**Hand-over after the visit: palletizing cobot on a cabinet base**

The customer packs dry food in cartons. Two people per shift stack them by hand, and back injuries have made the job hard to fill. They want a collaborative palletizing robot on a cabinet base, working beside people without a fence. We plan 200 stations a year.

**Work**
- Cartons weigh up to 21 kg. Tops run from 400 x 300 to 600 x 400 mm, heights up to 350 mm. They stay level but may be turned.
- The robot is rated 25 kg at its tool face.
- One pallet stands on either side, up to 1,200 x 1,200 mm, stacked to 1,650 mm above the floor. The infeed arrives at the front, between them.
- A loaded quarter turn takes 1.5 s at most. The line runs two shifts.
- The station must know whether a pallet is in place.

**Site**
- The bay is 3.8 m wide and 2.0 m long for everything fixed to the station. The concrete floor is uneven and may be drilled.
- The station weighs 450 kg at most. A truck moves it with forks 150 wide and 50 thick, 450 mm apart between centres, entering from the side.
- Supply is 230 V, 16 A, with 2.5 kW at most. Shop air is 5 to 8 bar, 400 L/min.
- The hall is indoors, with dust and occasional drips from pipes: IP32 for the station.

**People and safety**
- Collaborative operation to ISO 10218.
- Operators teach new patterns by leading the arm by hand.
- A carton must not fall if power or air fails. After an air failure there must be 5 s to set it down.
- Operator's screen, emergency stop and main switch sit on the station, away from the infeed.

**Interface**
- The customer owns other tools, so the tool face follows ISO 9409-1-50-4-M6.

## Design

## The far corner sets the arm

I put the pallets' stop line 600 mm in front of the base axis and their inner edges 400 mm to either side. The smallest carton in the far corner then has its centre 400 back and 1,450 out, which is 1,504 mm from the base axis. To carry a 350 mm carton over a full stack, the suction face must rise to 2,000 mm.

The shoulder axis is 1,383 above the floor. The wrist pitch axis is 417 above the suction face, and the tool axis lies 175 beside the arm's plane. Shoulder to wrist must therefore span √(1,504² − 175² + 1,034²) = 1,817 mm. Links of 885 and 980 give 1,865. Two links of 885 would give 1,770 and miss the corner. A lifting column would also reach, but it adds a driven axis that this stack height doesn't need.

## Five axes, and no linkage

Cartons stay level, so the tool needs three positions, one turn about the vertical and a pitch that keeps it plumb. A parallelogram linkage could hold the pitch with four drives, but its rods close on fingers beside people. A sixth axis would put about 3.5 kg more at the wrist: 3.5 × 9.81 × 1.865 = 64 N m more at the shoulder, for a tilt that nobody uses. I choose five driven axes.

## What each joint carries

The worst weight load is arm and gripper stretched level with 21 kg at the suction face. My estimate, to be confirmed on test, is 880 N m at the shoulder, 454 at the elbow and 105 at the wrist pitch. With the tool plumb, as in work, it is 775, 349 and none.

A quarter turn in 1.5 s is 60°/s on average. I choose a top speed of 120°/s, which leaves time for the ramps. Lasting torque is motor × ratio × 0.8 efficiency, and peak torque is the motor's or the gear's limit, whichever is lower:

- Base and shoulder: 7.5 × 160 × 0.8 = 960 N m, peak 1,408.
- Elbow: 4.2 × 160 × 0.8 = 538 N m, peak 841.
- Wrist pitch and tool roll: 1.1 × 120 × 0.8 = 106 N m, peak 217, at 234°/s.

The base axis carries no weight torque, only acceleration, but takes the whole tilting moment. It shares the shoulder's joint. Tool roll turns about the vertical in work and shares the pitch joint.

The shoulder gets a size 50 strain wave gear. The size 40 allows 841 N m at its peak, less than the weight alone, and the size 45 allows 1,147, which leaves little for starting and stopping. The brakes hold 8 × 160 = 1,280, 5 × 160 = 800 and 1.5 × 120 = 180 N m, each above its weight load.

## A joint that is finished on the bench

Each joint is a cartridge: torque sensor, crossed roller bearing, gear, hollow motor, brake, two encoders and two boards. It is run in on the bench and slides into its casting from the output side. Three sizes serve five axes. The torque sensor lets the arm feel contact and follow a hand.

Gear housings, hubs and sensors are turned from 7075, motor housings from 6061. Shafts and cable tubes are C45, ground where bearings and seals run. Motors, gear sets, bearings, brakes and encoders are bought.

## Links as hollow castings

The links are A356-T6 with walls of mostly 4.5 to 5 mm, sand cast on cores. At 200 a year, patterns suit these curved hollow shapes; milling them from solid would remove most of the block, and die casting tools wouldn't earn their keep. The process asks for machining stock at the bores and an opening for core and spanner, so a cap closes each link's outer corner. The upper arm's elbow end has none.

Strength isn't critical in the forearm tube. At its root spigot, Ø130 with a 9 mm wall and eight screw holes, the elbow's peak of 841 N m gives about 10 MPa, and three times that at a hole's edge; sand-cast A356-T6 bears about 60 in fatigue.

The caps are moulded PC-ABS on sponge gaskets. Brass sleeves take the screws' clamping, so the plastic doesn't.

## The cabinet doesn't carry the arm

Using the cabinet as the structure would put the arm on 1.5 mm sheet. Instead a Ø168 × 5 steel column stands on the deck, inside a removable shroud in front of the cabinet. At 1,408 N m it sees a nominal 16 MPa at its cable hole, or 48 at the hole's edge, of S235's 235. Under 880 N m its head tilts 0.0004 rad, or 0.8 mm at the wrist pitch axis with the arm stretched. The column's head stands 3 mm above the roofs, so they never touch the arm's plate.

With 380 kg of station and 21 kg of carton, the side feet resist 401 × 9.81 × 0.35 = 1,377 N m. The shoulder's peak is 1,408, so there is no usable margin. Ballast for a factor of 1.5 would bring the station to about 600 kg, over the limit. Four floor brackets hold the frame down instead, with upright slots that follow the levelling feet. For that factor they must add 1.5 × 1,408 − 1,377 = 735 N m, or 820 N at a front bracket 0.9 m from the far feet; the floor anchors must still be chosen for it.

Deck, channels and beams are S235, cut, sawn, bent and welded. Cabinet and shroud are bent DC01, powder coated.

## Holding the carton

The gripper is 375 x 265 mm, inside the smallest carton top, so cartons can stand side by side. Its 24 foam holes of Ø38 give 27,200 mm². A vacuum of 0.15 bar then lifts 408 N, twice the carton's weight. For the turn that isn't enough: at 120°/s and 1,504 mm out the carton pulls outward with 21 × 2.09² × 1.504 = 138 N, and a ramp of 0.3 s pulls along the turn with 21 × 2.09 / 0.3 × 1.504 = 220 N. Where they meet they make √(138² + 220²) = 260 N, and at a friction of 0.5 the spare 202 N hold only 101. So a loaded turn runs at 90°/s with ramps of 0.4 s. It pulls with 21 × 1.57² × 1.504 = 78 N and 21 × 1.57 / 0.4 × 1.504 = 124 N, together 146 N. The vacuum switch holds the turn back until 0.3 bar, which grips with 816 N; the spare 610 N then hold 305, a factor of 2.1. The emergency stop keeps to the same ramp. Whether the ejectors reach 0.3 bar, and whether the friction holds, must be tested on the customer's cartons. With a few large cups, one bad leak at a tape seam or damaged lid would cost much of the grip; here a small valve over each hole closes where the carton doesn't cover it.

Two ejectors use 130 L/min. Their air valve is open without power, and non-return valves keep the chamber shut if air fails.

## Leads inside, hose outside

Power and bus leads pass through the hollow joints, with a service loop in the upper arm. The air hose is too thick for that. It runs outside in five holders, and a spring retractor in the shroud keeps its spare length.

The near rear corner of each pallet asks 141° of the base axis one way and 113° the other, because the tool sits beside the arm's plane. I limit the working range to 145° and 115°. At 145° the hose draws out about 450 of the 560 mm stored, an estimate to be tested.

## People around it

Two laser scanners on the pallet guides slow or stop the arm. The emergency stop brakes first, then opens two contactors in series. Screen, stop and main switch are on a sloped console at the rear. Photoelectric sensors in the frame watch for the pallets.

## Building and servicing

The upper arm is bolted on through the empty shoulder before the base joint goes in. In service, that joint's boards and hood come off to reach the lowest screws. Frame, column, controller and air vessel come first, then the cabinet is lowered over them. The arm is plugged in and bolted down, and the shroud slides in from the front. Pallet guides, the third scanner and floor brackets are fitted on site; that scanner comes off again before the shroud can. The foam peels off as a wear part.

## Check against the brief

- 25 kg rating: missed by about 1 kg, since a 21 kg carton and the gripper make 26. The gripper must come down to 25 − 21 = 4 kg, mostly in its body, whose stiffness then has to be worked out.
- 21 kg carton: to be tested. With the tool plumb the drives have margin. Stretched level, the centre of a 350 mm carton adds 21 × 9.81 × 0.175 = 36 N m, which puts wrist pitch at 141 against 106, so a loaded gripper must stay plumb.
- Carton tops: met, gripper 375 x 265 on at least 400 x 300.
- Pallets, stack and 350 mm cartons: met in reach, 1,817 of 1,865 mm, with the arm nearly straight at the worst corner. The clearance of arm and carton over a full stack is small and to be tested.
- Quarter turn: 90/90 + 0.4 = 1.4 s with a carton, if its lid lets the vacuum reach 0.3 bar; to be tested.
- Two shifts: gear life to be tested; the shoulder gear is good for 10,000 h at 688 N m and 2,000 rpm. At 16 h a day that is 625 days, so the cycle's mean torque and speed must be worked out.
- Pallet detection: met, two sensors a side.
- Bay: met, 3,440 by 1,811 mm over guides and brackets, of 3,800 by 2,000.
- Uneven floor: to be tested. The brackets follow 4 mm either way, but the beams hang only 4 mm above the floor. The floor must be measured, and slots and beams changed if it is out by more.
- Mass: to be tested. It is planned at 380 kg, but a rough sum reaches 410, so the first station is weighed.
- Forks: met, openings 260 wide at 443 centres, 92 clear above the floor, for forks 150 by 50 at 450.
- 2.5 kW: to be tested. The supplies can give 48 × 45 + 24 × 10 = 2,400 W before losses, so the controller must limit the arm.
- Air use: met, 130 of 400 L/min.
- Air failure: 10 L falling by 2 bar lasts 20/130 min, about 9 s; to be tested at 5 bar supply.
- Power failure: suction stays on, but the brakes then stop a turn without a ramp; to be worked out and tested. If the carton slips, the 24 V supply needs a buffer that keeps the contactors closed while the controller's store feeds a ramp.
- IP32 and ISO 10218: to be tested, the latter once the scanners' fields are worked out from the arm's stopping distance.
- Teaching by hand: to be tested.
- Controls away from the infeed: met, the console starts 510 mm behind the base axis.
- Tool face: met, with four M6 on Ø50, outer rim Ø63 h8, pilot Ø31.5 H7 and pin hole Ø6 H7. The rim is a turned step 6 high. The flange's own screw holes, Ø8, lie on Ø71.2; on Ø70 they would reach in to Ø62 and nick it. Hose bracket and stem bear on the rim's face alone. With 9 kN in each M6 it stays closed up to 4 × 9,000 × 0.0098 = 353 N m, above the wrist pitch's peak of 217.

Two points stay open. The scanners' backs shade a wedge at the infeed, so a stop stays latched until reset and start are pressed at the console. A third scanner, on the hatch at the frame's front, watches that wedge and blocks the reset while anyone stands in it; what the infeed's legs hide from it must be tested on site. The backs also shade part of the pallet places, and there the latched stop is all that guards. The reset can't tell whether someone stands there, so each side needs a further scanner, as the cabinet stands between them. The cabinet door opens fully only with the pallet on that side removed; the customer must say whether service can wait for that.

Still missing from the model that follows, and needed before release: the lighter gripper and the two scanners for the pallet places.

design.py (build123d, millimetres) builds the pieces and their assembly, and ends with product, the parts list, where each made piece names the folder of its shop programs. Its other words: bodies: what moves as one, the first standing still; joins: how the copies of a body hold; joints: a tree, each at 0 in the pose drawn; couples: gears, screws, belts and cables; cables: drawn only; order: each copy with the way it comes from, and how far; show: about six seconds of the product at work; yearly: how many are made in a year; spec: the ratings, loads, sizes and flows of such a product; drives: what moves each axis; tools: tool points with their payload; tolerances: datums, sizes and fits that matter, by piece. Part 1 of 5:

FILE: design.py
"""Five-axis collaborative palletizer, 25 kg, on a cabinet base."""

import functools
import math
from types import SimpleNamespace as Sizes

from build123d import *


# ---------------------------------------------------------------- Axes and pose
TOP = 1015  # cabinet roof above the floor
HEAD_TOP = TOP + 3  # the pedestal stands so far proud of the roofs, which never touch the arm's plate
MOUNT = HEAD_TOP + 10  # the arm's mounting face
BASE_H = 100  # mounting face to the turning gap of axis 1
SHOULDER_H = 355  # mounting face to axis 2
UPPER_L = 885  # axis 2 to axis 3
FORE_L = 980  # axis 3 to axis 4
UPPER_LEAN = 14  # forward of upright
FORE_DROP = 32.2  # below level
GRIPPER_TURN = -27.5
GAP = 1  # between two links
PITCH_FACE = -136  # y of the upper arm's two joint faces
FORE_Y = 8  # y of the forearm's middle
WRIST_FACE = 102  # y of the forearm's joint face
WRIST_Y = 175  # y of axis 5
ROLL_FACE = -88  # the wrist housing's joint face, from axis 4
TOOL_H = 46  # tool flange
TUBE_FROM, TUBE_TO = 224, 820  # the forearm tube's ends, from axis 3

# ---------------------------------------------------------------- Skin of the links
# Each link lies with its joint axis along y and its length along z, and is symmetric about x = 0, its parting.
# A row steers one elliptic section: inner edge (y, z), outer edge (y, z), half width.
SHOULDER_ROWS = (
    (-105, -255, 105, -255, 105), (-105, -215, 105, -200, 105), (-105, -178, 105, -142, 105), (-105, -149, 105, -82, 105),
    (-105, -130, 105, -20, 105), (-106, -119, 106, 42, 106), (-110, -111, 88, 94, 108), (-116, -108, 36, 109, 108),
    (-122, -108, -24, 108, 108), (-128, -108, -80, 108, 108), (-135, -108, -135, 108, 108))
UPPER_ROWS = (
    (-136, 108, -136, -108, 108), (-144, 108, -190, -108, 108), (-152, 108, -242, -108, 108), (-160, 109, -292, -108, 108),
    (-168, 112, -337, -82, 108), (-175, 119, -361, -32, 108), (-179, 132, -363, 26, 105), (-180, 156, -359, 92, 98),
    (-181, 198, -354, 162, 92), (-181, 256, -349, 238, 88), (-181, 324, -345, 318, 85), (-181, 400, -342, 400, 82),
    (-181, 482, -340, 482, 80), (-181, 560, -340, 562, 80), (-181, 632, -341, 640, 81), (-181, 692, -343, 716, 84),
    (-180, 738, -346, 788, 86), (-178, 768, -348, 852, 88), (-173, 784, -344, 910, 90), (-166, 792, -319, 956, 91),
    (-158, 794, -275, 976, 91), (-151, 794, -229, 976, 91), (-144, 794, -184, 976, 91), (-136, 794, -136, 976, 91))
ELBOW_ROWS = (
    (-135, 91, -135, -91, 91), (-124, 91, -84, -91, 91), (-112, 91, -32, -91, 91), (-100, 93, 18, -91, 91),
    (-88, 99, 66, -72, 91), (-78, 110, 87, -22, 89), (-71, 128, 87, 36, 85), (-67, 154, 84, 98, 79),
    (-65, 187, 82, 161, 74), (-65, 224, 81, 224, 73))
KNUCKLE_ROWS = (  # the forearm's end; its z runs from axis 4 back toward the elbow
    (102, 56, 102, -56, 56), (97, 56, 68, -56, 56), (92, 56, 34, -56, 56), (87, 56, 0, -56, 56),
    (81, 58, -30, -56, 56), (76, 62, -50, -44, 57), (71, 69, -52, -12, 58), (68, 82, -51, 24, 58),
    (68, 102, -52, 66, 59), (68, 128, -52, 112, 60), (69, 160, -53, 160, 61))
TUBE_OUTLINE = ((73, 0), (72.3, 145), (70, 295), (65.5, 445), (61, TUBE_TO - TUBE_FROM))  # radius, length
STEPS = 3  # lofted sections to a row
WALL, SMALL_WALL, CAP_WALL = 5, 4.5, 2.5

# Caps: the seam runs through two points (y, z); the screws lie at these shares of the way along each flank
# A cap whose tip would run out to a feather edge has a land round its rim
SHOULDER_CAP = Sizes(rows=SHOULDER_ROWS, seam=((-50, 108), (105, -118)), lip=12, screws=(0.2, 0.48, 0.76), land=0)
UPPER_CAP = Sizes(rows=UPPER_ROWS, seam=((-216, -108), (-358, 124)), lip=12, screws=(0.25, 0.46, 0.63, 0.8, 1), land=0)
ELBOW_CAP = Sizes(rows=ELBOW_ROWS, seam=((83, 116), (-22, -91)), lip=12, screws=(0.24, 0.52, 0.8), land=0.8)
KNUCKLE_CAP = Sizes(rows=KNUCKLE_ROWS, seam=((22, -56), (-52, 116)), lip=10, screws=(0.25, 0.46, 0.67), land=0.8)
# Each cap lies on soft closed-cell EPDM sponge, which pushes back with 0.06 MPa: 82 N a screw at most, 8 MPa under a sleeve's flange.
# The screws go in dry, at 0.5 N m, and clamp only the sleeves, which stand on the casting and set the gap.
LIP_T, CAP_RIM, SPONGE, CAP_GAP = 10, 3, 2, 1.3  # the casting's lip, the cap's rim, and the gasket between them, free and squeezed
SLEEVE_D, SLEEVE_HOLE, SLEEVE_FLANGE = 4.5, 4.6, (5.8, 0.5)
CAP_SCREW_L, CAP_SCREW_IN = 10, 6.5  # length, and distance from the seam's edge
CAP_GRIP = CAP_SCREW_L - SLEEVE_FLANGE[1] - CAP_RIM - CAP_GAP  # their holes stay blind in the lip, which keeps water out
GATE_PAD = (10, 2.5)  # width and height of the flat on a cap's edge that takes the mould's gate, clear of the gasket
CAP_FILLET = 1  # in the wrist cap's inside corners
CAP_DRAFT = math.tan(math.radians(1))
WRIST_R, WRIST_BORE, WRIST_TOP, WRIST_CAP_R = 56, 46, 74, 47
WRIST_SEAM = ((-56, 62), (56, -50))
WRIST_SCREWS = [(0, -71.5), *[(side * x, y) for x, y in ((50.5, -14), (42.5, 40)) for side in (1, -1)]]  # the first lies in a niche of the dome
WRIST_NICHE = 3.3  # from that screw to the niche's walls

# Ends of the forearm tube: spigot, its length, wall behind it, and the ring of countersunk screws
ROOT_END = Sizes(d=130, length=26, wall=9, screw=6, count=8, back=12, screw_l=16)
TIP_END = Sizes(d=108, length=22, wall=8, screw=5, count=6, back=10, screw_l=16)
SUNK = 0.5  # their heads, under the skin

# Base flange
BASE_R, BASE_T, BASE_NECK = 123, 22, 104
BASE_BOLT, BASE_PCD, BASE_BOLTS, BASE_DOWEL = 10, 228, 8, 8


# ---------------------------------------------------------------- Joint cartridges
# z runs into the casting that holds the cartridge, from its joint face. A screw ring is (thread, circle, count).
# Gear sets and bearings have catalogue sizes; the motors, wave generator hubs, slim brakes and slim lip seals are ordered to size.
# All screws of arm and gripper are class 12.9. Those of the caps go in dry, since thread locker cracks PC-ABS; the others are set with it.
def cartridge(**given):
    """A joint's sizes, with the heights at which its parts lie."""
    j = Sizes(**given)
    j.sensor_z = -GAP - j.pilot
    j.retainer_z = j.seal[2] + 0.5 + j.flange_screws[0]
    j.bearing_z = j.retainer_z + j.retainer_t
    j.shoulder_z = j.bearing_z + j.bearing[2]
    j.ledge_z = j.shoulder_z + j.shoulder_t
    j.front_z, j.pocket_z = j.hub_z + SHIM, j.cup_z - SHIM
    j.spline_z = j.cup_z + j.cup_depth
    j.floor_z = j.spline_z + j.spline_w
    j.floor_t = COVER_T + j.ball[2] + 1
    j.ball_z, j.room_z = j.floor_z + COVER_T, j.floor_z + j.floor_t
    j.stack_z = j.room_z + 1 + j.winding
    j.rear_z = j.stack_z + j.stack + j.winding + 3
    j.brake_z = j.rear_z + j.ball[2] + 0.5
    j.back_z = j.brake_z + j.brake_l
    j.control_z = j.back_z + j.studs[0]
    j.hood_z = j.control_z + BOARD_T + j.studs[1]
    j.power_z = j.hood_z + j.hood_t + j.pad[2]
    j.shaft_z = j.floor_z - 3.5
    j.end_z = j.back_z + 1 + RING_T
    j.tail_z = j.end_z - j.tail[2] - j.tail_seal[2]
    j.rpm = j.speed * j.ratio // 6
    j.watts = 10 * round(j.motor_nm[0] * j.rpm * math.pi / 300)
    j.thermistor_r = j.stator / 2 - 4
    j.rear_screws = (j.small_screw, j.stator + j.sleeve_wall, 4)
    return j


BOARD_T = 1.6
SHIM = 0.2  # a diamond-coated friction shim lies on each face of the output hub
PINCH = 0.15  # each clamped bearing ring stands so far out of its seat; ring and seat scatter by 0.1 at worst, so the retainer always lands on the ring
COVER_T = 5  # the cover of the rotor's fixed bearing
RING_T, RING_GAP, SET_SCREW, SET_ANGLES = 4, 1.6, (2.5, 4), (30, 300)  # the encoder's rings, the gap for its reader, and their set screws
TAIL_FLOAT = 0.4  # between the tail bearing and the output ring's collar, so that the rotor's thrust stays on its front bearing
SKIRT, PASTE = 20, 0.3  # the cooling hood laps the motor housing by so much, on so much heat paste
ODD_SCREW, PIN_ANGLE = 3, 15  # clocking: one screw of a ring lies so many degrees off its place; the circular spline's dowel
TIE_W, TIE_T, TIE_HOLE = 2.5, 1, 3
TRACK_RUN_OUT, LEAD_IN = 2, (0.5, 1.4)  # the output tube's ground end: its start before the seal, and the 20 degree taper at each end of it, which opens the lip
THERMISTOR_LEAD, THERMISTOR_HOLE = 1.2, 3  # the two-core lead of the winding's thermistor, and the hole for its bush
# The motor's three leads rise on the +y side, each through a bush of its own, to a plug that is screwed to the brake. Under the power board
# stand that plug's socket and the socket of a pin header on the control board: both mate through the hood as the board is set down.
PHASE_FOOT, PHASE_LIFT, PHASE_SOCKET, PHASE_NOSE = 2, 5, 9, 7  # heights of the plug's foot, of its underside, of its socket, and of the nose in that
LINK, LINK_BASE, LINK_PINS, LINK_HOLE = (3.6, 11), 2.5, (2, 9.6, 5), 13.5  # the pin header, and its way through the hood
BIG_REAR = dict(  # axes 1 to 3 share rotor bearings, shaft seals, encoders and boards
    rear="Large", ball=(45, 58, 7), ball_name="6809", shaft_seal=(50, 58, 4), shaft_bore=30, cover_d=78, cover_screws=(3, 68, 4),
    tube=(25, 21), tail=(25, 32, 4), tail_name="6705", tail_seal=(25, 32, 4), spline_pin=(4, 32), ledge_t=11,
    sleeve_wall=5.5, small_screw=3, wave_screws=(3, 37.5, 4), ring_d=56, studs=(12, 6), stud_ring=(3, 72, 3), board=(84, 26), hood_t=2, pad=(24, 16, 2.5), tie=(21, 15.8),
    power_d=102, pad_y=23.5, notch_y=42, phase_y=46, phase_pitch=7.4, phase_w=9, phase_screw=(7, 34), phase_amps=70,
    brake_screws=(4, 86, 3), pilot=3, dowel=5, dowel_angles=(0,), plug=(16, 16, 8), pole_d=3.2, plug_amps=60)
LARGE = cartridge(
    size="Large", barrel=105, gear=50, ratio=160, speed=120, gear_nm=(1096, 1534), motor_nm=(7.5, 11), kt=0.125, brake_nm=8,
    seal=(170, 200, 9), bore=198, body=174, play=0.5, flange_screws=(6, 186, 16), bearing=(140, 175, 16), retainer_t=4, shoulder_t=5, retainer_screws=(4, 131, 16),
    hub_z=10, hub_boss=118, hub_fillet=1.5, hub_corner=5, sensor_screws=(8, 84, 8), windows=(52, 64), beam=30, link_screws=(8, 148, 12), link_t=14, o_ring=162.5,
    cup_z=29, cup_depth=34.5, pitch_d=127, cup_boss=(80, 12), cup_bore=40, cup_screws=(14, 60, 8), spline_d=170, spline_w=22, spline_screws=(8, 150, 12),
    stator=130, air_gap_d=100, rotor_bore=56, stack=34, winding=6, brake_d=110, brake_l=18, hood_corner=10,
    lead_mm2=10, lead_d=6, lead_r=54, lead_pitch=10.5, bush_d=8.5, lead_way=42,
    grams=dict(spline=1650, cup=620, wave=950, bearing=1000, stator=1800, rotor=900, brake=1000), **BIG_REAR)
MEDIUM = cartridge(
    size="Medium", barrel=91, gear=40, ratio=160, speed=120, gear_nm=(586, 841), motor_nm=(4.2, 7), kt=0.125, brake_nm=5,
    seal=(145, 172, 9), bore=170, body=146, play=0.5, flange_screws=(5, 160, 12), bearing=(120, 150, 16), retainer_t=3, shoulder_t=4, retainer_screws=(3, 113, 12),
    hub_z=9, hub_boss=102, hub_fillet=1.5, hub_corner=4, sensor_screws=(6, 74, 8), windows=(45, 55), beam=24, link_screws=(6, 124, 12), link_t=13, o_ring=137.5,
    cup_z=22, cup_depth=28.6, pitch_d=101.6, cup_boss=(64, 8), cup_bore=32, cup_screws=(10, 50, 8), spline_d=135, spline_w=17, spline_screws=(6, 120, 12),
    stator=100, air_gap_d=76, rotor_bore=52, stack=28, winding=5, brake_d=96, brake_l=16, hood_corner=3,
    lead_mm2=6, lead_d=4.6, lead_r=44, lead_pitch=9, bush_d=7, lead_way=40,
    grams=dict(spline=850, cup=340, wave=510, bearing=720, stator=900, rotor=400, brake=650), **BIG_REAR)
SMALL = cartridge(
    size="Small", barrel=56, gear=25, ratio=120, speed=234, gear_nm=(140, 217), motor_nm=(1.1, 2.3), kt=0.085, brake_nm=1.5,
    seal=(85, 104, 6), bore=102, body=89, play=0.5, flange_screws=(3, 95, 12), bearing=(70, 86, 8), retainer_t=2.5, shoulder_t=3, retainer_screws=(2.5, 58, 12),
    hub_z=6, hub_boss=50, hub_fillet=0.8, hub_corner=1.5, sensor_screws=(4, 42, 8), windows=(26, 31), beam=12, link_screws=(4, 71.2, 12), link_t=8, o_ring=79.5,  # on this circle the tool flange's screw holes clear its rim
    cup_z=17, cup_depth=21.8, pitch_d=63.5, cup_boss=(40, 6), cup_bore=20, cup_screws=(6, 30, 8), spline_d=85, spline_w=10, spline_screws=(4, 75, 12),
    stator=60, air_gap_d=42, rotor_bore=33, stack=24, winding=4, brake_d=56, brake_l=12, hood_corner=3,
    lead_mm2=1.5, lead_d=2.4, lead_r=24.5, lead_pitch=6.5, bush_d=5, lead_way=22,
    grams=dict(spline=200, cup=80, wave=100, bearing=100, stator=260, rotor=80, brake=150),
    rear="Small", ball=(30, 37, 4), ball_name="6706", shaft_seal=(33, 40, 3), shaft_bore=18, cover_d=56, cover_screws=(2.5, 48, 4),
    tube=(15, 12), tail=(15, 21, 4), tail_name="6702", tail_seal=(15, 21, 3), spline_pin=(3, 20), ledge_t=6,
    sleeve_wall=5, small_screw=2.5, wave_screws=(2.5, 24, 4), ring_d=34, studs=(12, 5), stud_ring=(2.5, 49, 3), board=(64, 16), hood_t=2, pad=(18, 10, 2.5), tie=(16, 10),
    power_d=64, pad_y=13, notch_y=29, phase_y=27, phase_pitch=5, phase_w=5.5, phase_screw=(4, 20), phase_amps=20,
    brake_screws=(2.5, 49, 3), pilot=2, dowel=4, dowel_angles=(0, 150, 300), plug=(11, 12, 7), pole_d=2, plug_amps=30)
STUD_START, BRAKE_START, READER_ANGLE = 0, 60, 210  # clocking at the cartridge's back
PLUG_ANGLES = (150, 330)  # bus in and out, on the power board
SOCKET_ANGLES = {"link": 35, "brake": 148, "encoder": 183, "gauge": 0}  # on the control board
FIT = 0.04  # comes off the diameter of a turned pilot; the forearm tube and the torque sensors have a multiple of it
SEAT_FIT = 0.01  # the rotor shaft is ground so much over its bearings' bore, k5

# ISO metric threads: pitch, clearance hole, socket head, key
METRIC = {2.5: (0.45, 2.9, 4.5, 2), 3: (0.5, 3.4, 5.5, 2.5), 4: (0.7, 4.5, 7, 3), 5: (0.8, 5.5, 8.5, 4), 6: (1, 6.6, 10, 5),
          8: (1.25, 9, 13, 6), 10: (1.5, 11, 16, 8), 12: (1.75, 13.5, 18, 10), 14: (2, 15.5, 21, 12), 16: (2, 18, 24, 14)}
WASHERS = {4: (4.3, 9, 0.8), 6: (6.4, 12, 1.6), 8: (8.4, 16, 1.6), 12: (13, 24, 2.5)}  # ISO 7089, 300 HV: bore, diameter, thickness
X, Y, Z = Vector(1, 0, 0), Vector(0, 1, 0), Vector(0, 0, 1)
UP, DOWN = (Align.CENTER, Align.CENTER, Align.MIN), (Align.CENTER, Align.CENTER, Align.MAX)


# ---------------------------------------------------------------- Features
def polar(r, angle):
    return r * math.cos(math.radians(angle)), r * math.sin(math.radians(angle))


def circle_of(ring, start=0):
    """The points of a screw ring."""
    return [polar(ring[1] / 2, start + 360 * k / ring[2]) for k in range(ring[2])]


def clocked(ring, start=0):
    """A screw ring that goes together in one position only."""
    return [*circle_of(ring, start)[:-1], polar(ring[1] / 2, start - 360 / ring[2] + ODD_SCREW)]


def grid(xs, ys):
    return [(x, y) for x in xs for y in ys]


def outline(*corners, on=Plane.XY):
    """A face through the corners; a third number chamfers that corner."""
    points = []
    for k, corner in enumerate(corners):
        here = Vector(*corner[:2])
        points += [here + (Vector(*corners[n % len(corners)][:2]) - here).normalized() * corner[2] for n in (k - 1, k + 1)] if len(corner) > 2 else [here]
    return on * Face(Wire.make_polygon(points))


def turn(*corners, at=Plane.XY, mode=Mode.ADD):
    """Revolves the half section (radius, z) about the z axis of at."""
    revolve(at.location * outline(*corners, on=Plane.XZ), Axis(at.origin, at.z_dir), mode=mode)


def level(z, up=1, at=Plane.XY):
    """The face at height z that looks up (1) or down (-1); x stays."""
    return Plane(at.from_local_coords((0, 0, z)), x_dir=at.x_dir, z_dir=at.z_dir * up)


def drill(points, d, z, depth, at=Plane.XY):
    """Holes from height z, down for a positive depth and up for a negative one."""
    with Locations(*[at.location * Pos(x, y, z - depth / 2) for x, y in points]):
        Cylinder(d / 2, abs(depth), mode=Mode.SUBTRACT)


def tap(points, d, z, grip, at=Plane.XY):
    """Blind threads for screws that go in by grip: the tap runs 2 pitches further, and its drill 2 more."""
    pitch = math.copysign(METRIC[d][0], grip)
    drill(points, d, z, grip + 2 * pitch, at)
    drill(points, d - abs(pitch), z, grip + 4 * pitch, at)


def clear(points, d, z, depth, at=Plane.XY):
    drill(points, METRIC[d][1], z, depth, at)


def screw_length(least):
    return next(n for n in (5, 6, 8, 10, 12, 16, 20, 25, 30, 35, 40, 45, 50, 55, 60) if n >= least - 0.01)


def blend(rows, t):
    """The row at t on the smooth curve (a cubic B-spline) that the rows steer; it ends on the first and the last."""
    ends = [[2 * a - b for a, b in zip(rows[i], rows[k])] for i, k in ((0, 1), (-1, -2))]
    k = max(0, min(int(t), len(rows) - 2))
    u = t - k
    weights = ((1 - u) ** 3, 3 * u**3 - 6 * u**2 + 4, -3 * u**3 + 3 * u**2 + 3 * u + 1, u**3)
    return [sum(w * row[i] for w, row in zip(weights, [ends[0], *rows, ends[1]][k:k + 4])) / 6 for i in range(5)]


def rib(rows, t, wall):
    """Inner edge, outer edge and half width of the section at t, a wall's thickness under the skin."""
    a, row, b = (blend(rows, t + dt) for dt in (-0.01, 0, 0.01))
    edges = [Vector(0, *row[i:i + 2]) for i in (0, 2)]
    across = (edges[1] - edges[0]).normalized()
    for n, inward in ((0, across), (1, -across)):
        normal = Vector(0, a[2 * n + 1] - b[2 * n + 1], b[2 * n] - a[2 * n]).normalized()
        edges[n] += (inward if t in (0, len(rows) - 1) else normal * math.copysign(1, normal.dot(inward))) * wall
    return *edges, row[4] - wall


@functools.cache
def skin(rows, wall=0):
    """The link's outer body, or with a wall the room inside it."""
    halves, turns = [], [n * math.pi / 12 for n in range(13)]
    for k in range((len(rows) - 1) * STEPS + 1):
        inner, outer, half = rib(rows, k / STEPS, wall)
        points = [(inner + outer) / 2 + (outer - inner) * (math.cos(a) / 2) + Vector(half * math.sin(a), 0, 0) for a in turns]
        halves.append(Edge.make_spline(points, [Vector(half, 0, 0), Vector(-half, 0, 0)], parameters=turns, scale=False))
    side = Shell.make_loft([Wire([edge]) for edge in halves]).face()
    ends = [Face(Wire([edge, edge.mirror(Plane.YZ)])) for edge in (halves[0], halves[-1])]
    return Solid(Shell([side, side.mirror(Plane.YZ), *ends])).fix()


def slant(a, b):
    """The plane of a cap's seam, through two points (y, z); the cap lies to the left of the way from a to b."""
    a, b = Vector(0, *a), Vector(0, *b)
    return Plane((a + b) / 2, x_dir=(1, 0, 0), z_dir=Vector(1, 0, 0).cross(b - a))


# Where the links stand
SHOULDER_AT = Pos(0, 0, MOUNT + SHOULDER_H)
UPPER_AT = SHOULDER_AT * Rot(0, -UPPER_LEAN, 0)
FORE_AT = Pos((UPPER_AT * Pos(0, 0, UPPER_L)).position) * Rot(0, -90 - FORE_DROP, 0)
KNUCKLE_AT = FORE_AT * Pos(0, 0, FORE_L) * Rot(0, 180, 0)
WRIST_AT = Pos(KNUCKLE_AT.position + Vector(0, WRIST_Y, 0))
TOOL_AT = WRIST_AT * Pos(0, 0, ROLL_FACE) * Rot(0, 0, GRIPPER_TURN)


def pitch_seat(y, z=0, x_dir=(0, 0, -1)):
    return Plane((0, y, z), x_dir=x_dir, z_dir=(0, -1, 0))


# Each cartridge's frame in the casting that holds it (SEAT), and in the link that its output is bolted to (OUT)
SEAT_1, OUT_1 = Plane((0, 0, BASE_H - SHOULDER_H), x_dir=(*polar(1, -22.5), 0), z_dir=(0, 0, 1)), Plane.XY.offset(BASE_H)
SEAT_2 = OUT_2 = OUT_3 = pitch_seat(PITCH_FACE)
SEAT_3, SEAT_4, OUT_4 = pitch_seat(PITCH_FACE, UPPER_L), pitch_seat(WRIST_FACE), pitch_seat(WRIST_FACE - WRIST_Y)
SEAT_5 = Plane.XY.offset(ROLL_FACE)
ROOT_SOCKET = Plane((0, FORE_Y, TUBE_FROM))  # the tube's sockets; z looks out of the housing
TIP_SOCKET = Plane((0, FORE_Y, FORE_L - TUBE_TO))


# ---------------------------------------------------------------- Links
def link_points(j):
    """The screws that join a torque sensor to the next link. Dowels take some of the ring's places."""
    return [polar(j.link_screws[1] / 2, angle) for angle in range(0, 360, 360 // j.link_screws[2]) if angle not in j.dowel_angles]


def dowel_points(j):
    return [polar(j.link_screws[1] / 2, angle) for angle in j.dowel_angles]


def flange_grip(j):
    """How far the cartridge's screws go into the casting."""
    held = j.ledge_z - j.retainer_z
    return screw_length(held + 1.6 * j.flange_screws[0]) - held


def seat_bore(j, stock=0):
    """The stepped bore that takes a cartridge, as (radius, z) from the face inward."""
    ring_z, r = j.ledge_z + flange_grip(j) + 4 * METRIC[j.flange_screws[0]][0] + 3, j.body / 2 + j.play
    run_out = [(r, ring_z), (j.barrel - 6, ring_z + j.barrel - 6 - r)]
    if stock:
        return [(j.bore / 2 - stock, -stock), (j.bore / 2 - stock, j.ledge_z - stock), (r - stock, j.ledge_z - stock), (r - stock, ring_z - stock), run_out[1]]
    return [(j.seal[1] / 2 + 0.6, -GAP / 10), (j.seal[1] / 2, 0.5), (j.seal[1] / 2, j.seal[2]), (j.bore / 2, j.seal[2]), (j.bore / 2, j.ledge_z), (r, j.ledge_z), *run_out]


def output_bore(j, stock=0):
    """The pilot and the inward flange that take a torque sensor; the screws' washers bear on its back."""
    back, heads = j.sensor_z - j.link_t, j.link_screws[1] / 2 + WASHERS[j.link_screws[0]][1] / 2 + 0.5
    run_out = [(heads + 0.5, back - 2), (max(heads + 1, j.barrel - 16), back - 8)]
    if stock:
        return [(j.windows[1] - stock, -GAP + stock), (j.windows[1] - stock, back - 2), *run_out]
    return [(j.seal[0] / 2 + 0.6, -GAP + 0.1), (j.seal[0] / 2, -GAP - 0.5), (j.seal[0] / 2, j.sensor_z), (j.windows[1], j.sensor_z), (j.windows[1], back), (heads, back), (heads, back - 2), *run_out]


def socket_bore(end, stock=0):
    """The socket for one end of the forearm tube."""
    r = end.d / 2
    if stock:
        return [(r - stock, stock), (r - stock, 2 * stock - end.length - 6), (r + 1, -end.length - 8)]
    return [(r + 0.6, 0.1), (r, -0.5), (r, -end.length - 6), (r + 1, -end.length - 8)]


def revolved(line, at):
    """The solid inside a bore's line."""
    return Solid.revolve(at.location * outline((0, line[0][1]), *line, (0, line[-1][1]), on=Plane.XZ), 360, Axis(at.origin, at.z_dir))


def plug(line, r, at):
    """Fills a link's end for as far as a bore runs, so that the bore leaves a ring."""
    way = math.copysign(1, line[-1][1] - line[0][1])
    return revolved([(r, line[0][1] - 3 * way), (r, line[-1][1] - 0.5 * way)], at)


def flank(cap, inset):
    """Points along one side of a cap's seam, in the seam's plane, so far inside the skin."""
    return flank_points(cap.rows, cap.seam, inset)


@functools.cache
def flank_points(rows, seam, inset):
    plane, points, before = slant(*seam), [], None
    for k in range(40 * (len(rows) - 1) + 1):
        row = blend(rows, k / 40)
        inner, outer = (plane.to_local_coords(Vector(0, *row[i:i + 2])) for i in (0, 2))
        if before is not None and before.Z * outer.Z < 0:
            points.append(Vector(0, before.Y + (outer.Y - before.Y) * before.Z / (before.Z - outer.Z)))
        share, before = inner.Z / (inner.Z - outer.Z), outer
        if outer.Z > 0:
            p = Vector(2 * row[4] * math.sqrt(share * (1 - share)), inner.Y + share * (outer.Y - inner.Y))
            points += [p] * (p.X > 12 and (p - points[-1]).length > 8)
    edge = Edge.make_spline(points if points[0].Y < 0 else points[::-1], [(1, 0), (-1, 0)], scale=False)
    points = [edge @ (k / 24) + Vector(0, 0, inset).cross(edge % (k / 24)) for k in range(25)]
    return [(p.X * (0 < k < 24), p.Y) for k, p in enumerate(points)]


def seam_face(cap, inset):
    """The seam's outline in its own plane."""
    points = flank(cap, inset)
    return Face(Wire([Edge.make_spline([Vector(x, y) for x, y in points + [(-x, y) for x, y in points[-2:0:-1]]], periodic=True)]))


def cap_screws(cap):
    points = flank(cap, CAP_SCREW_IN)
    return [(side * round(points[round(share * 24)][0], 1), round(points[round(share * 24)][1], 1)) for share in cap.screws for side in ((1, -1) if share < 1 else (1,))]


def opening(cap, low, high):
    """The way through the lip under a cap."""
    plane = slant(*cap.seam)
    return Solid.extrude(plane.offset(low) * seam_face(cap, cap.lip), plane.z_dir * (high - low))


def slab(plane, low, high):
    return plane.offset(low) * Solid.make_box(700, 700, high - low, Plane((-350, -350, 0)))


# The four sculpted castings: cap, wall, machining stock at the ends, and each end as (bore, its sizes, radius of the skin there, frame)
# The upper arm is set up midway between its two barrels, so each seat takes half of the casting's error in length: 3 with the radius, and 2 are left for core shift
GATE_FLAT = (70, 20)  # the long casting is poured at its middle, where a shallow flat is milled
SHOULDER = Sizes(cap=SHOULDER_CAP, wall=WALL, stock=3, gate=None, ends=((seat_bore, LARGE, 105, SEAT_1), (output_bore, LARGE, 108, OUT_2)))
UPPER_ARM = Sizes(cap=UPPER_CAP, wall=WALL, stock=5, gate=Plane((0, UPPER_ROWS[11][0] - 0.4, 440), z_dir=(0, 1, 0), x_dir=(0, 0, 1)), ends=((seat_bore, LARGE, 108, SEAT_2), (seat_bore, MEDIUM, 91, SEAT_3)))
ELBOW = Sizes(cap=ELBOW_CAP, wall=WALL, stock=2.5, gate=None, ends=((output_bore, MEDIUM, 91, OUT_3), (socket_bore, ROOT_END, 73, ROOT_SOCKET)))
KNUCKLE = Sizes(cap=KNUCKLE_CAP, wall=SMALL_WALL, stock=2, gate=None, ends=((seat_bore, SMALL, 56, SEAT_4), (socket_bore, TIP_END, 61, TIP_SOCKET)))


def hollow(link, stock=0):
    """All the room inside a casting; with stock, as it is cast."""
    room = skin(link.cap.rows, link.wall).cut(slab(slant(*link.cap.seam), -LIP_T, 300))
    for bore, sizes, r, at in link.ends:
        room = room.cut(plug(bore(sizes), r - 2, at))
    return room.fuse(opening(link.cap, -LIP_T - 1, 1 + stock), *[revolved(bore(sizes, stock), at) for bore, sizes, _, at in link.ends])


def radial_frames(end, at):
    """A frame for each screw round a tube's end: z points outward."""
    return [Plane(at.location * Rot(0, 0, (k + 0.5) * 360 / end.count) * Pos(0, 0, -end.back) * Rot(0, 90, 0)) for k in range(end.count)]


def end_holes(bore, sizes, r, at):
    """The screw and dowel holes of one machined end."""
    if bore is seat_bore:
        tap(clocked(sizes.flange_screws), sizes.flange_screws[0], sizes.ledge_z, -flange_grip(sizes), at)
    elif bore is output_bore:
        clear(link_points(sizes), sizes.link_screws[0], sizes.sensor_z, sizes.link_t, at)
        drill(dowel_points(sizes), sizes.dowel + 0.05, sizes.sensor_z, sizes.link_t, at)
    else:
        hole, head = METRIC[sizes.screw][1] / 2, 1.12 * sizes.screw + SUNK  # countersink for ISO 10642
        for frame in radial_frames(sizes, at):
            turn((0, r - 12), (hole, r - 12), (hole, r + hole - head), (head + 2, r + 2), (0, r + 2), at=frame, mode=Mode.SUBTRACT)


def make_casting(link):
    """Shoulder housing, upper arm, elbow housing or forearm end: a cored shell with a ring at each end and a lip under its cap."""
    seam = slant(*link.cap.seam)
    with BuildPart() as casting:
        add(skin(link.cap.rows))
        add(slab(seam, 0, 300), mode=Mode.SUBTRACT)
        add(hollow(link), mode=Mode.SUBTRACT)
        for end in link.ends:
            end_holes(*end)
        tap(cap_screws(link.cap), 3, 0, CAP_GRIP, seam)
        if link.gate:
            with BuildSketch(link.gate):
                SlotOverall(*GATE_FLAT)
            extrude(amount=2, mode=Mode.SUBTRACT)
    return casting.part


def cone_holes(points, d, z0, z1):
    """Holes with draft, d across at z0."""
    grow = (z1 - z0) * CAP_DRAFT
    with Locations(*[(x, y, z0) for x, y in points]):
        Cone(d / 2, d / 2 + grow, z1 - z0, align=UP, mode=Mode.SUBTRACT)


def cap_outside(cap):
    """The skin above the gasket, with the gate's flat at its widest place, less the screws' wells; z = 0 is the cap's rim."""
    with BuildPart() as outside:
        add(slant(*cap.seam).offset(CAP_GAP).to_local_coords(skin(cap.rows)))
        split(bisect_by=Plane.XY.offset(cap.land))
        if cap.land:
            extrude(outside.faces().filter_by(Plane.XY), cap.land, dir=(0, 0, -1))
        x, y = (round(c, 1) for c in max(flank(cap, 0.2)))
        block(x - 2, x, y - GATE_PAD[0] / 2, y + GATE_PAD[0] / 2, 0, GATE_PAD[1])
        cone_holes(cap_screws(cap), 6, CAP_RIM, 60)
    return outside.part


def cap_inside(cap):
    """The room under a cap, less the screws' bosses, and their holes."""
    with BuildPart() as inside:
        add(slant(*cap.seam).offset(CAP_GAP).to_local_coords(skin(cap.rows, CAP_WALL)))
        split(bisect_by=Plane.XY)
        cone_holes(cap_screws(cap), 9.6, 0, 60)
        with Locations(*cap_screws(cap)):
            Cylinder(SLEEVE_HOLE / 2, CAP_RIM, align=UP)
    return inside.part


def make_cap(cap):
    """The oval cap that closes a link's outer corner and carries its skin on."""
    with BuildPart() as shell:
        add(cap_outside(cap))
        add(cap_inside(cap), mode=Mode.SUBTRACT)
    return shell.part


def make_cap_gasket(cap):
    with BuildPart() as gasket:
        extrude(seam_face(cap, 0.5), SPONGE, dir=(0, 0, 1))
        extrude(seam_face(cap, cap.lip), SPONGE, dir=(0, 0, 1), mode=Mode.SUBTRACT)
        drill(cap_screws(cap), SLEEVE_D, SPONGE, SPONGE)
    return gasket.part


def make_cap_sleeve():
    """z = 0 is the end that stands on the casting."""
    bore, neck, (flange, t) = 3.2 / 2, CAP_GAP + CAP_RIM, SLEEVE_FLANGE
    with BuildPart() as sleeve:
        turn((bore, 0), (SLEEVE_D / 2, 0), (SLEEVE_D / 2, neck), (flange / 2, neck), (flange / 2, neck + t), (bore, neck + t))
    return sleeve.part


def tube_skin(wall=0):
    return skin(tuple((-r, z, r, z, r) for r, z in TUBE_OUTLINE), wall)


# The tube's two ends; z looks out of the housing that each one enters
TUBE_ENDS = ((ROOT_END, Plane.XY), (TIP_END, Plane((0, 0, TUBE_TO - TUBE_FROM), x_dir=(-1, 0, 0), z_dir=(0, 0, -1))))


def tube_room(reach=0):
    room = tube_skin(WALL)
    for end, at in TUBE_ENDS:
        line = [(end.d / 2 - end.wall, -end.length - reach - 0.1), (end.d / 2 - end.wall, 6), (end.d / 2 + 1, 22)]
        room = room.cut(plug(line, end.d / 2 + 6, at)).fuse(revolved(line, at))
    return room


def make_forearm_tube():
    with BuildPart() as tube:
        add(tube_skin())
        for end, at in TUBE_ENDS:
            turn((0, 0), (0, -end.length), (end.d / 2 - FIT, -end.length, 0.5), (end.d / 2 - FIT, 0), at=at)
        add(tube_room(), mode=Mode.SUBTRACT)
        for end, at in TUBE_ENDS:
            for frame in radial_frames(end, at):
                drill([(0, 0)], end.screw, end.d / 2 + 1, end.wall + 4, frame)
    return tube.part


def wrist_skin():
    with BuildPart() as skin_:
        with Locations((0, 0, ROLL_FACE)):
            Cylinder(WRIST_R, WRIST_TOP - ROLL_FACE, align=UP)
        with Locations(Plane.XZ):
            Cylinder(WRIST_R - 1, WRIST_Y - WRIST_FACE - GAP, align=UP)
    return skin_.part


def wrist_room(stock=0):
    seat, output = seat_bore(SMALL, stock), output_bore(SMALL, stock)
    return revolved([*seat[:-1], (WRIST_BORE, seat[-2][1] + 2), (WRIST_BORE, WRIST_TOP - ROLL_FACE)], SEAT_5).fuse(revolved([*output, (output[-1][0], WRIST_FACE - WRIST_Y + 8)], OUT_4))


def make_wrist_housing():
    with BuildPart() as housing:
        add(wrist_skin())
        split(bisect_by=slant(*WRIST_SEAM), keep=Keep.BOTTOM)
        add(wrist_room(), mode=Mode.SUBTRACT)
        end_holes(seat_bore, SMALL, WRIST_R, SEAT_5)
        end_holes(output_bore, SMALL, WRIST_R, OUT_4)
        tap(WRIST_SCREWS, 3, 0, CAP_GRIP, slant(*WRIST_SEAM))
    return housing.part


def wrist_niche(wall=0):
    """The niche for the highest screw, or with a wall what stands of it inside the dome. It widens upward, for draft."""
    y, half, rise = WRIST_SCREWS[0][1], WRIST_NICHE + wall, 20
    seam = slant(*WRIST_SEAM).offset(CAP_GAP + (-1 if wall else CAP_RIM))
    corners = ((-half, y + half), (-half - rise / 10, y - rise), (half + rise / 10, y - rise), (half, y + half))
    return Solid.extrude(outline(*corners, on=seam), seam.z_dir * 40)


def wrist_dome(wall=0):
    """The wrist cap's dome, or with a wall the room in it."""
    r, top = WRIST_CAP_R - wall, WRIST_TOP - wall
    with BuildPart() as dome:
        turn((0, -top), (r + top * CAP_DRAFT, -top), (r - top * CAP_DRAFT, top), (0, top))
        fillet(dome.edges().sort_by(Axis.Z)[-1], 8 - wall)
        split(bisect_by=slant(*WRIST_SEAM).offset(CAP_GAP))
    return dome.part


def wrist_cap_outside():
    seam = slant(*WRIST_SEAM).offset(CAP_GAP)
    with BuildPart() as outside:
        Cone(WRIST_R + 0.6, WRIST_R - 1.4, 2 * WRIST_TOP)
        split(bisect_by=seam.offset(CAP_RIM), keep=Keep.BOTTOM)
        split(bisect_by=seam)
        add(wrist_dome())
        fillet(outside.faces().filter_by(seam).sort_by(Axis(seam.origin, seam.z_dir))[-1].inner_wires().edges(), CAP_FILLET)
        add(wrist_niche(), mode=Mode.SUBTRACT)
    return outside.part


def wrist_cap_inside():
    """The room under the wrist cap, rounded where the niche's walls meet the dome."""
    with BuildPart() as inside:
        add(wrist_dome(CAP_WALL))
        add(wrist_niche(CAP_WALL), mode=Mode.SUBTRACT)
        fillet(inside.edges(Select.NEW), CAP_FILLET)
    return inside.part


def make_wrist_cap():
    with BuildPart() as cap:
        add(wrist_cap_outside())
        add(wrist_cap_inside(), mode=Mode.SUBTRACT)
        drill(WRIST_SCREWS, SLEEVE_HOLE, CAP_RIM, CAP_RIM, slant(*WRIST_SEAM).offset(CAP_GAP))
    return cap.part


def make_wrist_gasket():
    with BuildPart() as gasket:
        with BuildSketch():
            Ellipse(WRIST_R - 0.3, (WRIST_R - 0.6) * math.sqrt(2))
            Ellipse(WRIST_BORE, WRIST_BORE * math.sqrt(2), mode=Mode.SUBTRACT)
        extrude(amount=SPONGE)
        drill(WRIST_SCREWS, SLEEVE_D, SPONGE, SPONGE)
    return gasket.part


BASE_POINTS = circle_of((BASE_BOLT, BASE_PCD, BASE_BOLTS), 22.5)
BASE_DOWELS = circle_of((BASE_DOWEL, BASE_PCD, 2))
NICHE_D = 18.5
RECESS_R, RECESS_DEPTH, FLOOR_T, FLOOR_GRIP, FLOOR_SCREWS = 106, 6, 3, 7, circle_of((4, 201, 6), 30)  # the plate that carries the arm's socket
FLOOR_O_RING = 191.5  # the middle of the groove for its O-ring, inside the screws


def base_inside(stock=0):
    """The bell's inner line, from the top down."""
    under = BASE_H + LARGE.sensor_z - LARGE.link_t - 2
    return [(LARGE.windows[1] - 1.5 * stock, BASE_H - GAP + stock), (LARGE.windows[1] - stock, under), (88, under), (92, -stock)]


def base_body(stock=0):
    """The base flange's bell with its four ribs; with stock, as it is cast."""
    top, draft = BASE_H - GAP, math.tan(math.radians(1.5))
    with BuildPart() as bell:
        turn((BASE_R + (BASE_T + stock) * draft, -stock), (BASE_R, BASE_T), (111, BASE_T), (BASE_NECK + (top - 60) * draft - 1, 60), (BASE_NECK - 1 - stock * draft, top + stock), *base_inside(stock))
        for k in range(4):
            with Locations(Rot(0, 0, 45 + 90 * k)):
                add(Solid.make_loft([Wire.make_polygon([(100, -w, z), (r, -w, z), (r, w, z), (100, w, z)]) for r, w, z in ((BASE_R - 2, 5, BASE_T - 1), (BASE_NECK, 3, 75))]))
    return bell.part


def make_base_flange():
    with BuildPart() as base:
        add(base_body())
        add(revolved(output_bore(LARGE)[:-2], OUT_1), mode=Mode.SUBTRACT)
        end_holes(output_bore, LARGE, BASE_NECK, OUT_1)
        drill(BASE_POINTS, NICHE_D, BASE_H, BASE_H - BASE_T + 1)
        clear(BASE_POINTS, BASE_BOLT, BASE_T, BASE_T)
        drill(BASE_DOWELS, BASE_DOWEL + 0.05, 0, -12)
        drill([(0, 0)], 2 * RECESS_R, 0, -RECESS_DEPTH)
        o_ring_groove(FLOOR_O_RING, RECESS_DEPTH)
        tap(FLOOR_SCREWS, 4, RECESS_DEPTH, -FLOOR_GRIP)
    return base.part


def make_socket_plate():
    """Closes the arm's foot."""
    with BuildPart() as plate:
        with BuildSketch():
            Circle(RECESS_R - 0.3)
            Circle(16.2, mode=Mode.SUBTRACT)
        extrude(amount=FLOOR_T)
        clear(FLOOR_SCREWS, 4, FLOOR_T, FLOOR_T)
    return plate.part


# Tool face: ISO 9409-1-50-4-M6
TOOL_R, TOOL_FLOOR, TOOL_Z = 54, 16, -GAP - TOOL_H
TOOL_RIM, TOOL_RIM_H = 63, 6  # the outer rim, turned to h8 in one setting with the pilot, and its height
TOOL_POINTS, TOOL_DOWEL, TOOL_PILOT = circle_of((6, 50, 4), 45), [(25, 0)], 31.5
TOOL_DOWEL_D, TOOL_DOWEL_DEPTH, TOOL_GRIP = 6, 7, 7.5  # the pin's hole, reamed H7, and how far a tool's screws may go in
TOOL_ZONE = 0.03  # pilot and pin hole lie within this of their places
PORT_ANGLES = (0, -60)  # connector, drag button
TOOL_PORTS = [Plane(Rot(0, 0, angle) * Pos(TOOL_R, 0, -23) * Rot(0, 90, 0)) for angle in PORT_ANGLES]
PORT_D, PORT_PITCH, PORT_SEAT = 10, 0.75, 13
TOOL_BOARD_D, TOOL_STUDS, TOOL_STUD_L, TOOL_SOCKET_R = 55, circle_of((2.5, 41, 3), 90), 12, 17  # the board in the flange
TOOL_BOARD_Z = TOOL_Z + TOOL_FLOOR + TOOL_STUD_L


def make_tool_flange():
    j, rim = SMALL, (TOOL_RIM - FIT / 2) / 2
    with BuildPart() as flange:
        turn((0, TOOL_Z + 6), (TOOL_PILOT / 2, TOOL_Z + 6), (TOOL_PILOT / 2, TOOL_Z, 0.5), (rim, TOOL_Z, 0.5), (rim, TOOL_Z + TOOL_RIM_H), (TOOL_R, TOOL_Z + TOOL_RIM_H, 1), (TOOL_R, -GAP, 0.5), (j.seal[0] / 2, -GAP, 0.5), (j.seal[0] / 2, j.sensor_z),
             (j.windows[1], j.sensor_z), (j.windows[1], j.sensor_z - 2), (29, j.sensor_z - 2), (29, TOOL_Z + TOOL_FLOOR), (0, TOOL_Z + TOOL_FLOOR))
        clear(link_points(j), j.link_screws[0], j.sensor_z, j.link_t)
        drill(link_points(j), 8, TOOL_Z, TOOL_Z - j.sensor_z + j.link_t)
        drill(dowel_points(j), j.dowel + 0.05, j.sensor_z, 6)
        tap(TOOL_POINTS, 6, TOOL_Z, -TOOL_GRIP)
        tap(TOOL_STUDS, 2.5, TOOL_Z + TOOL_FLOOR, 6)
        drill(TOOL_DOWEL, TOOL_DOWEL_D, TOOL_Z, -TOOL_DOWEL_DEPTH)
        for port in TOOL_PORTS:
            drill([(0, 0)], PORT_D, 1, 28, port)
            drill([(0, 0)], PORT_SEAT, 1, 4, port)
    return flange.part


def make_tool_board():
    """Makes the tool's 24 V, switches its two outputs, and reads its two inputs and the drag button."""
    with BuildPart() as board:
        Cylinder(TOOL_BOARD_D / 2, BOARD_T, align=UP)
        drill(TOOL_STUDS, 2.7, BOARD_T, BOARD_T)
    return board.part


def make_port_insert(button):
    """The tool's socket, or the button that frees the arm for teaching by hand."""
    with BuildPart() as insert:
        turn((0, -20), (PORT_D / 2, -20, 0.4), (PORT_D / 2, -3), (PORT_SEAT / 2 - 0.2, -3), (PORT_SEAT / 2 - 0.2, -0.4, 0.4), (4, -0.4), (4, 0.3 if button else -7), (0, 0.3 if button else -7))
    return insert.part


def girth(body, z, out):
    """A link's outline at height z, so far outside its skin."""
    wire = max(body.intersect(Face.make_rect(900, 900, Plane.XY.offset(z))).faces(), key=lambda f: f.area).outer_wire()
    box, points = wire.bounding_box(), []
    for k in range(24):
        way = Vector(*polar(1, 15 * k))
        near = wire.closest_points(Vertex(box.center() + way * 5000))[0]
        points.append(near + way * out)
    return Wire([Edge.make_spline(points, periodic=True, parameters=list(range(25)))])


def girdle(body, z0, z1, inner, outer):
    """A ring that follows a link's skin from z0 to z1."""
    return Solid.make_loft([girth(body, z, outer) for z in (z0, z1)], True).cut(Solid.make_loft([girth(body, z, inner) for z in (z0 - 0.5, z1 + 0.5)], True))


BAND_FROM, BAND_TO, BAND_T = 203, 245, 1.5  # the blue band over the forearm's joint
SIDE_BAND_AT, SIDE_BAND_W = 440, 45


def tube_radius(s):
    """Of the forearm tube, at s from axis 3."""
    return round(girth(tube_skin(), s - TUBE_FROM, 0).bounding_box().max.X, 2)


def make_forearm_band():
    """Slips over the tube from its thin end and hides the ring of screws."""
    with BuildPart() as band:
        r = TUBE_OUTLINE[0][0] + 0.2
        turn((r + 0.9, BAND_FROM), (r + 0.9 + BAND_T, BAND_FROM, 0.4), (r + 0.9 + BAND_T, BAND_TO, 0.6), (r - 0.1, BAND_TO), (r, TUBE_FROM))
    return band.part


def side_band_body(wall):
    """Half a cone, so far outside the side band's inner face."""
    a, b = (tube_radius(SIDE_BAND_AT + s) + 0.1 + wall for s in (0, SIDE_BAND_W))
    return Solid.make_cone(a, b, SIDE_BAND_W, angle=180)


def side_band_wedge():
    """Gives the band's two edges their draft."""
    rise = 100 * CAP_DRAFT
    return Solid.extrude(outline((0, 0), (100, rise), (100, SIDE_BAND_W - rise), (0, SIDE_BAND_W), on=Plane.YZ.offset(-100)), (200, 0, 0))


def make_side_band():
    with BuildPart() as band:
        add(side_band_body(BAND_T))
        add(side_band_body(0), mode=Mode.SUBTRACT)
        add(side_band_wedge(), mode=Mode.INTERSECT)
    return band.part


# ---------------------------------------------------------------- Pieces of a joint cartridge
def handling_points(j):
    """Two screws keep the outer retainer on while the cartridge is on the bench."""
    return circle_of((j.small_screw, j.flange_screws[1], 2), 180 / j.flange_screws[2])


def retainer_grip(j, d):
    return screw_length(j.retainer_t + 1.4 * d) - j.retainer_t


def pin_point(j):
    return [polar(j.spline_screws[1] / 2, PIN_ANGLE)]


def flute_d(j):
    """The flutes along the motor let the heads of the circular spline's screws pass."""
    return METRIC[j.spline_screws[0]][2] + 1

def lip_r(j):
    """Floor and cover bear on the outer ring of the rotor's fixed bearing down to this radius."""
    return j.ball[1] / 2 - (2.2 if j is not SMALL else 1.2)


def make_gear_housing(j):
    """Carries the crossed roller bearing at its front and the circular spline at its back."""
    seat, flange, body, spline, face = j.bearing[1] / 2, j.bore / 2 - 0.05, j.body / 2, j.spline_d / 2, j.bearing_z + PINCH
    room, relief = j.spline_screws[1] / 2 + METRIC[j.spline_screws[0]][2] / 2 + 0.4, sum(j.bearing[:2]) / 4 + 1.5
    steps = [(relief, j.shoulder_z), (relief, j.shoulder_z + 1.5), (room, j.shoulder_z + 1.5)] if relief > room else [(room, j.shoulder_z)]
    with BuildPart() as housing:
        turn((flange, face, 0.3), (seat, face, 0.4), (seat, j.shoulder_z), *steps, (room, j.spline_z - j.ledge_t), (j.pitch_d / 2 + 1.2, j.spline_z - j.ledge_t),
             (j.pitch_d / 2 + 1.2, j.spline_z), (spline, j.spline_z), (spline, j.floor_z + 3, 0.4), (body, j.floor_z + 3, 0.5), (body, j.ledge_z), (flange, j.ledge_z, 0.5))
        clear(clocked(j.flange_screws), j.flange_screws[0], j.ledge_z, j.ledge_z - j.bearing_z)
        tap(handling_points(j), j.small_screw, j.bearing_z, -retainer_grip(j, j.small_screw))
        drill(circle_of(j.spline_screws), j.spline_screws[0], j.spline_z, j.ledge_t)
        drill(pin_point(j), j.spline_pin[0], j.spline_z, j.ledge_t)
    return housing.part


def make_outer_retainer(j):
    with BuildPart() as ring:
        with BuildSketch():
            Circle(j.bore / 2 - 0.3)
            Circle(sum(j.bearing[:2]) / 4 + 1.5, mode=Mode.SUBTRACT)
        extrude(amount=j.retainer_t)
        clear(clocked(j.flange_screws), j.flange_screws[0], 0, -j.retainer_t)
        clear(handling_points(j), j.small_screw, 0, -j.retainer_t)
    return ring.part


def make_inner_retainer(j):
    with BuildPart() as ring:
        with BuildSketch():
            Circle(sum(j.bearing[:2]) / 4 - 1.5)
            Circle(j.hub_boss / 2 + j.hub_fillet + 0.1, mode=Mode.SUBTRACT)
        extrude(amount=j.retainer_t)
        clear(circle_of(j.retainer_screws), j.retainer_screws[0], 0, -j.retainer_t)
    return ring.part


def sensor_points(j):
    return circle_of(j.sensor_screws, 180 / j.sensor_screws[2])


def make_output_hub(j):
    """Sits in the crossed roller bearing; the cup is screwed to its back and the torque sensor to its front."""
    seat, pocket, bore, back = j.bearing[0] / 2, j.pitch_d / 2 + 0.8, j.cup_bore / 2, j.shoulder_z + j.shoulder_t - 1.5
    face = j.bearing_z + PINCH
    with BuildPart() as hub:
        turn((bore, j.front_z, 0.5), (j.hub_boss / 2, j.front_z, 0.5), (j.hub_boss / 2, face), (seat, face, 0.5), (seat, j.shoulder_z), (seat + 2.3, j.shoulder_z),
             (seat + 2.3, back, 0.3), (pocket, back, 0.5), (pocket, j.pocket_z, j.hub_corner), (bore, j.pocket_z))
        fillet(hub.edges().filter_by(GeomType.CIRCLE).sort_by_distance((j.hub_boss / 2, 0, face))[0], j.hub_fillet)
        drill(circle_of(j.cup_screws), j.cup_screws[0], j.cup_z, j.cup_z - j.hub_z)
        drill(sensor_points(j), j.sensor_screws[0], j.cup_z, j.cup_z - j.hub_z)
        if j is SMALL:
            drill(circle_of(j.retainer_screws), j.retainer_screws[0], j.cup_z, j.cup_z - j.bearing_z)
        else:
            tap(circle_of(j.retainer_screws), j.retainer_screws[0], j.bearing_z, -retainer_grip(j, j.retainer_screws[0]))
    return hub.part


GROOVE_W, GROOVE_DEPTH, CORD = 2, 1.2, 1.5  # the O-ring's groove


def o_ring_groove(d, z):
    """In a face at height z that looks down; d is its middle."""
    a = (d - GROOVE_W) / 2
    turn((a, z), (a + GROOVE_W, z), (a + GROOVE_W, z + GROOVE_DEPTH), (a, z + GROOVE_DEPTH), mode=Mode.SUBTRACT)


def window_arc(j):
    """Middle radius and half angle of the four slots that leave the sensor's beams."""
    r, width = sum(j.windows) / 2, j.windows[1] - j.windows[0]
    return r, 45 - math.degrees((j.beam + width) / 2 / r)


def make_torque_sensor(j):
    """Two bolt rings joined by four beams; the lip seal runs on its rim."""
    r, half = window_arc(j)
    rim, t = j.seal[0] / 2 - 2 * FIT, j.hub_z - j.sensor_z
    with BuildPart() as sensor:
        turn((j.cup_bore / 2 + 2, j.sensor_z, 0.3), (rim, j.sensor_z, 0.5), (rim, j.hub_z, 0.5), (j.cup_bore / 2 + 2, j.hub_z, 0.5))
        with BuildSketch(Plane.XY.offset(j.sensor_z)):
            for k in range(4):
                SlotArc(Edge.make_circle(r, start_angle=45 + 90 * k - half, end_angle=45 + 90 * k + half), j.windows[1] - j.windows[0])
        extrude(amount=t, mode=Mode.SUBTRACT)
        o_ring_groove(j.o_ring, j.sensor_z)
        clear(sensor_points(j), j.sensor_screws[0], j.hub_z, t)
        drill(link_points(j), j.link_screws[0], j.hub_z, t)
        drill(dowel_points(j), j.dowel, j.hub_z, t)
    return sensor.part


def make_output_tube(j):
    """Bonded into the hub; centres sensor and cup, shields the cables from the rotor and carries the absolute encoder's ring.
    Its end is hardened and plunge-ground for the tail's seal and bearing."""
    r, bore, head, end = (j.tube[0] - FIT) / 2, j.tube[1] / 2, j.cup_bore / 2, j.end_z + RING_GAP + RING_T
    shank, track = r + LEAD_IN[0], j.tail_z - TRACK_RUN_OUT
    with BuildPart() as tube:
        turn((bore, j.hub_z - 5, 0.8), (head + 2 - FIT / 2, j.hub_z - 5, 0.5), (head + 2 - FIT / 2, j.front_z), (head - FIT / 2, j.front_z), (head - FIT / 2, j.cup_z + 4, 0.5),
             (shank, j.cup_z + 4), (shank, track - LEAD_IN[1]), (r, track), (r, end), (r - LEAD_IN[0], end + LEAD_IN[1]), (bore, end + LEAD_IN[1], 0.4))
    return tube.part


def make_motor_housing(j):
    """The stator is bonded into its bore; the rotor's fixed bearing slips into its floor from the gear's side, in an H7 seat."""
    flange, r, bore, ball = j.spline_d / 2 - FIT / 2, j.stator / 2 + j.sleeve_wall, j.stator / 2, j.ball[1] / 2
    cover, face, lip_z = j.cover_d / 2, j.ball_z + PINCH, j.ball_z + j.ball[2]
    with BuildPart() as housing:
        turn((cover, j.floor_z, 0.4), (flange, j.floor_z, 0.5), (flange, j.room_z, 0.3), (r, j.room_z), (r, j.rear_z, 0.3), (bore, j.rear_z, 0.4), (bore, j.stack_z), (bore - 1.5, j.stack_z),
             (bore - 1.5, j.room_z), (lip_r(j), j.room_z), (lip_r(j), lip_z), (ball, lip_z), (ball, face, 0.3), (cover, face))
        clear(circle_of(j.spline_screws), j.spline_screws[0], j.room_z, j.floor_t)
        drill(circle_of(j.spline_screws), flute_d(j), j.rear_z, j.rear_z - j.room_z)
        drill(pin_point(j), j.spline_pin[0] + 0.2, j.room_z, j.floor_t)
        drill(circle_of(j.cover_screws), j.small_screw, j.room_z, j.floor_t)
        tap(clocked(j.rear_screws, 45), j.small_screw, j.rear_z, rear_screw(j) - (j.brake_z - j.rear_z))
    return housing.part


def make_bearing_cover(j):
    """Clamps the outer ring of the rotor's fixed bearing, so that it takes the gear's thrust both ways, and holds the shaft seal."""
    r, seal, d = (j.cover_d - FIT) / 2, j.shaft_seal[1] / 2, j.small_screw
    with BuildPart() as cover:
        turn((seal, 0, 0.4), (r, 0, 0.3), (r, COVER_T, 0.4), (lip_r(j), COVER_T), (lip_r(j), j.shaft_seal[2]), (seal, j.shaft_seal[2]))
        clear(circle_of(j.cover_screws), d, COVER_T, COVER_T)
        drill(circle_of(j.cover_screws), METRIC[d][2] + 0.5, 0, -d - 0.2)
    return cover.part


def rear_screw(j):
    return screw_length(j.brake_z - j.rear_z + 1.4 * j.small_screw)


def lead_points(j):
    """Where the motor's three leads leave the winding."""
    return [polar(j.lead_r, 90 - math.degrees(k * j.lead_pitch / j.lead_r)) for k in (-1, 0, 1)]


def thermistor_point(j):
    """Where the thermistor's lead leaves the winding, below the socket that it shares with the brake."""
    return polar(j.thermistor_r, SOCKET_ANGLES["brake"])


def phase_points(j):
    """The poles of the motor's plug."""
    return [(k * j.phase_pitch, j.phase_y) for k in (-1, 0, 1)]


def phase_screws(j):
    return [(side * j.phase_screw[0], j.phase_screw[1]) for side in (1, -1)]


def make_rear_flange(j):
    r, pilot, ball = j.stator / 2 + j.sleeve_wall, j.stator / 2 - FIT / 2, j.ball[1] / 2
    with BuildPart() as flange:
        turn((ball, j.rear_z - 2, 0.3), (pilot, j.rear_z - 2, 0.4), (pilot, j.rear_z), (r, j.rear_z), (r, j.brake_z, 0.3), (ball - 2, j.brake_z), (ball - 2, j.brake_z - 1.5), (ball, j.brake_z - 1.5))
        clear(clocked(j.rear_screws, 45), j.small_screw, j.brake_z, j.brake_z - j.rear_z)
        drill(circle_of(j.brake_screws, BRAKE_START), j.brake_screws[0], j.brake_z, j.brake_z - j.rear_z + 2)
        drill(lead_points(j), j.bush_d, j.brake_z, j.brake_z - j.rear_z + 2)
        drill([thermistor_point(j)], THERMISTOR_HOLE, j.brake_z, j.brake_z - j.rear_z + 2)
        drill(circle_of(j.spline_screws), flute_d(j), j.brake_z, j.brake_z - j.rear_z)
    return flange.part


def make_rotor_shaft(j):
    """Hollow; two flats at its back drive the brake disc, and the tail's seal and bearing sit in its end."""
    r, bore, seat, shoulder = (j.ball[0] + SEAT_FIT) / 2, j.shaft_bore / 2, j.rotor_bore / 2 - 0.02, j.ball[0] / 2 + (2 if j is not SMALL else 1.2)
    front, tail = j.ball_z + j.ball[2], (j.tail[1] - SEAT_FIT) / 2
    with BuildPart() as shaft:
        turn((bore, j.shaft_z, 0.3), (r, j.shaft_z, 0.6), (r, front), (shoulder, front), (shoulder, j.room_z + 1.5), (seat + 2, j.room_z + 1.5), (seat + 2, j.stack_z - 1), (seat, j.stack_z - 1),
             (seat, j.stack_z + j.stack + 1), (shoulder, j.stack_z + j.stack + 2), (shoulder, j.rear_z - 2), (r, j.rear_z - 2), (r, j.back_z + 1, 0.4), (r - 2.5, j.back_z + 1), (r - 2.5, j.end_z, 0.3),
             (tail, j.end_z, 0.4), (tail, j.tail_z), (bore, j.tail_z))
        with Locations(*[(side * (j.ball[0] / 2 + 4), 0, j.brake_z) for side in (1, -1)]):
            Box(10, 2 * r, j.end_z - j.brake_z, align=UP, mode=Mode.SUBTRACT)
        tap(circle_of(j.wave_screws, 45), j.wave_screws[0], j.shaft_z, -5)
    return shaft.part
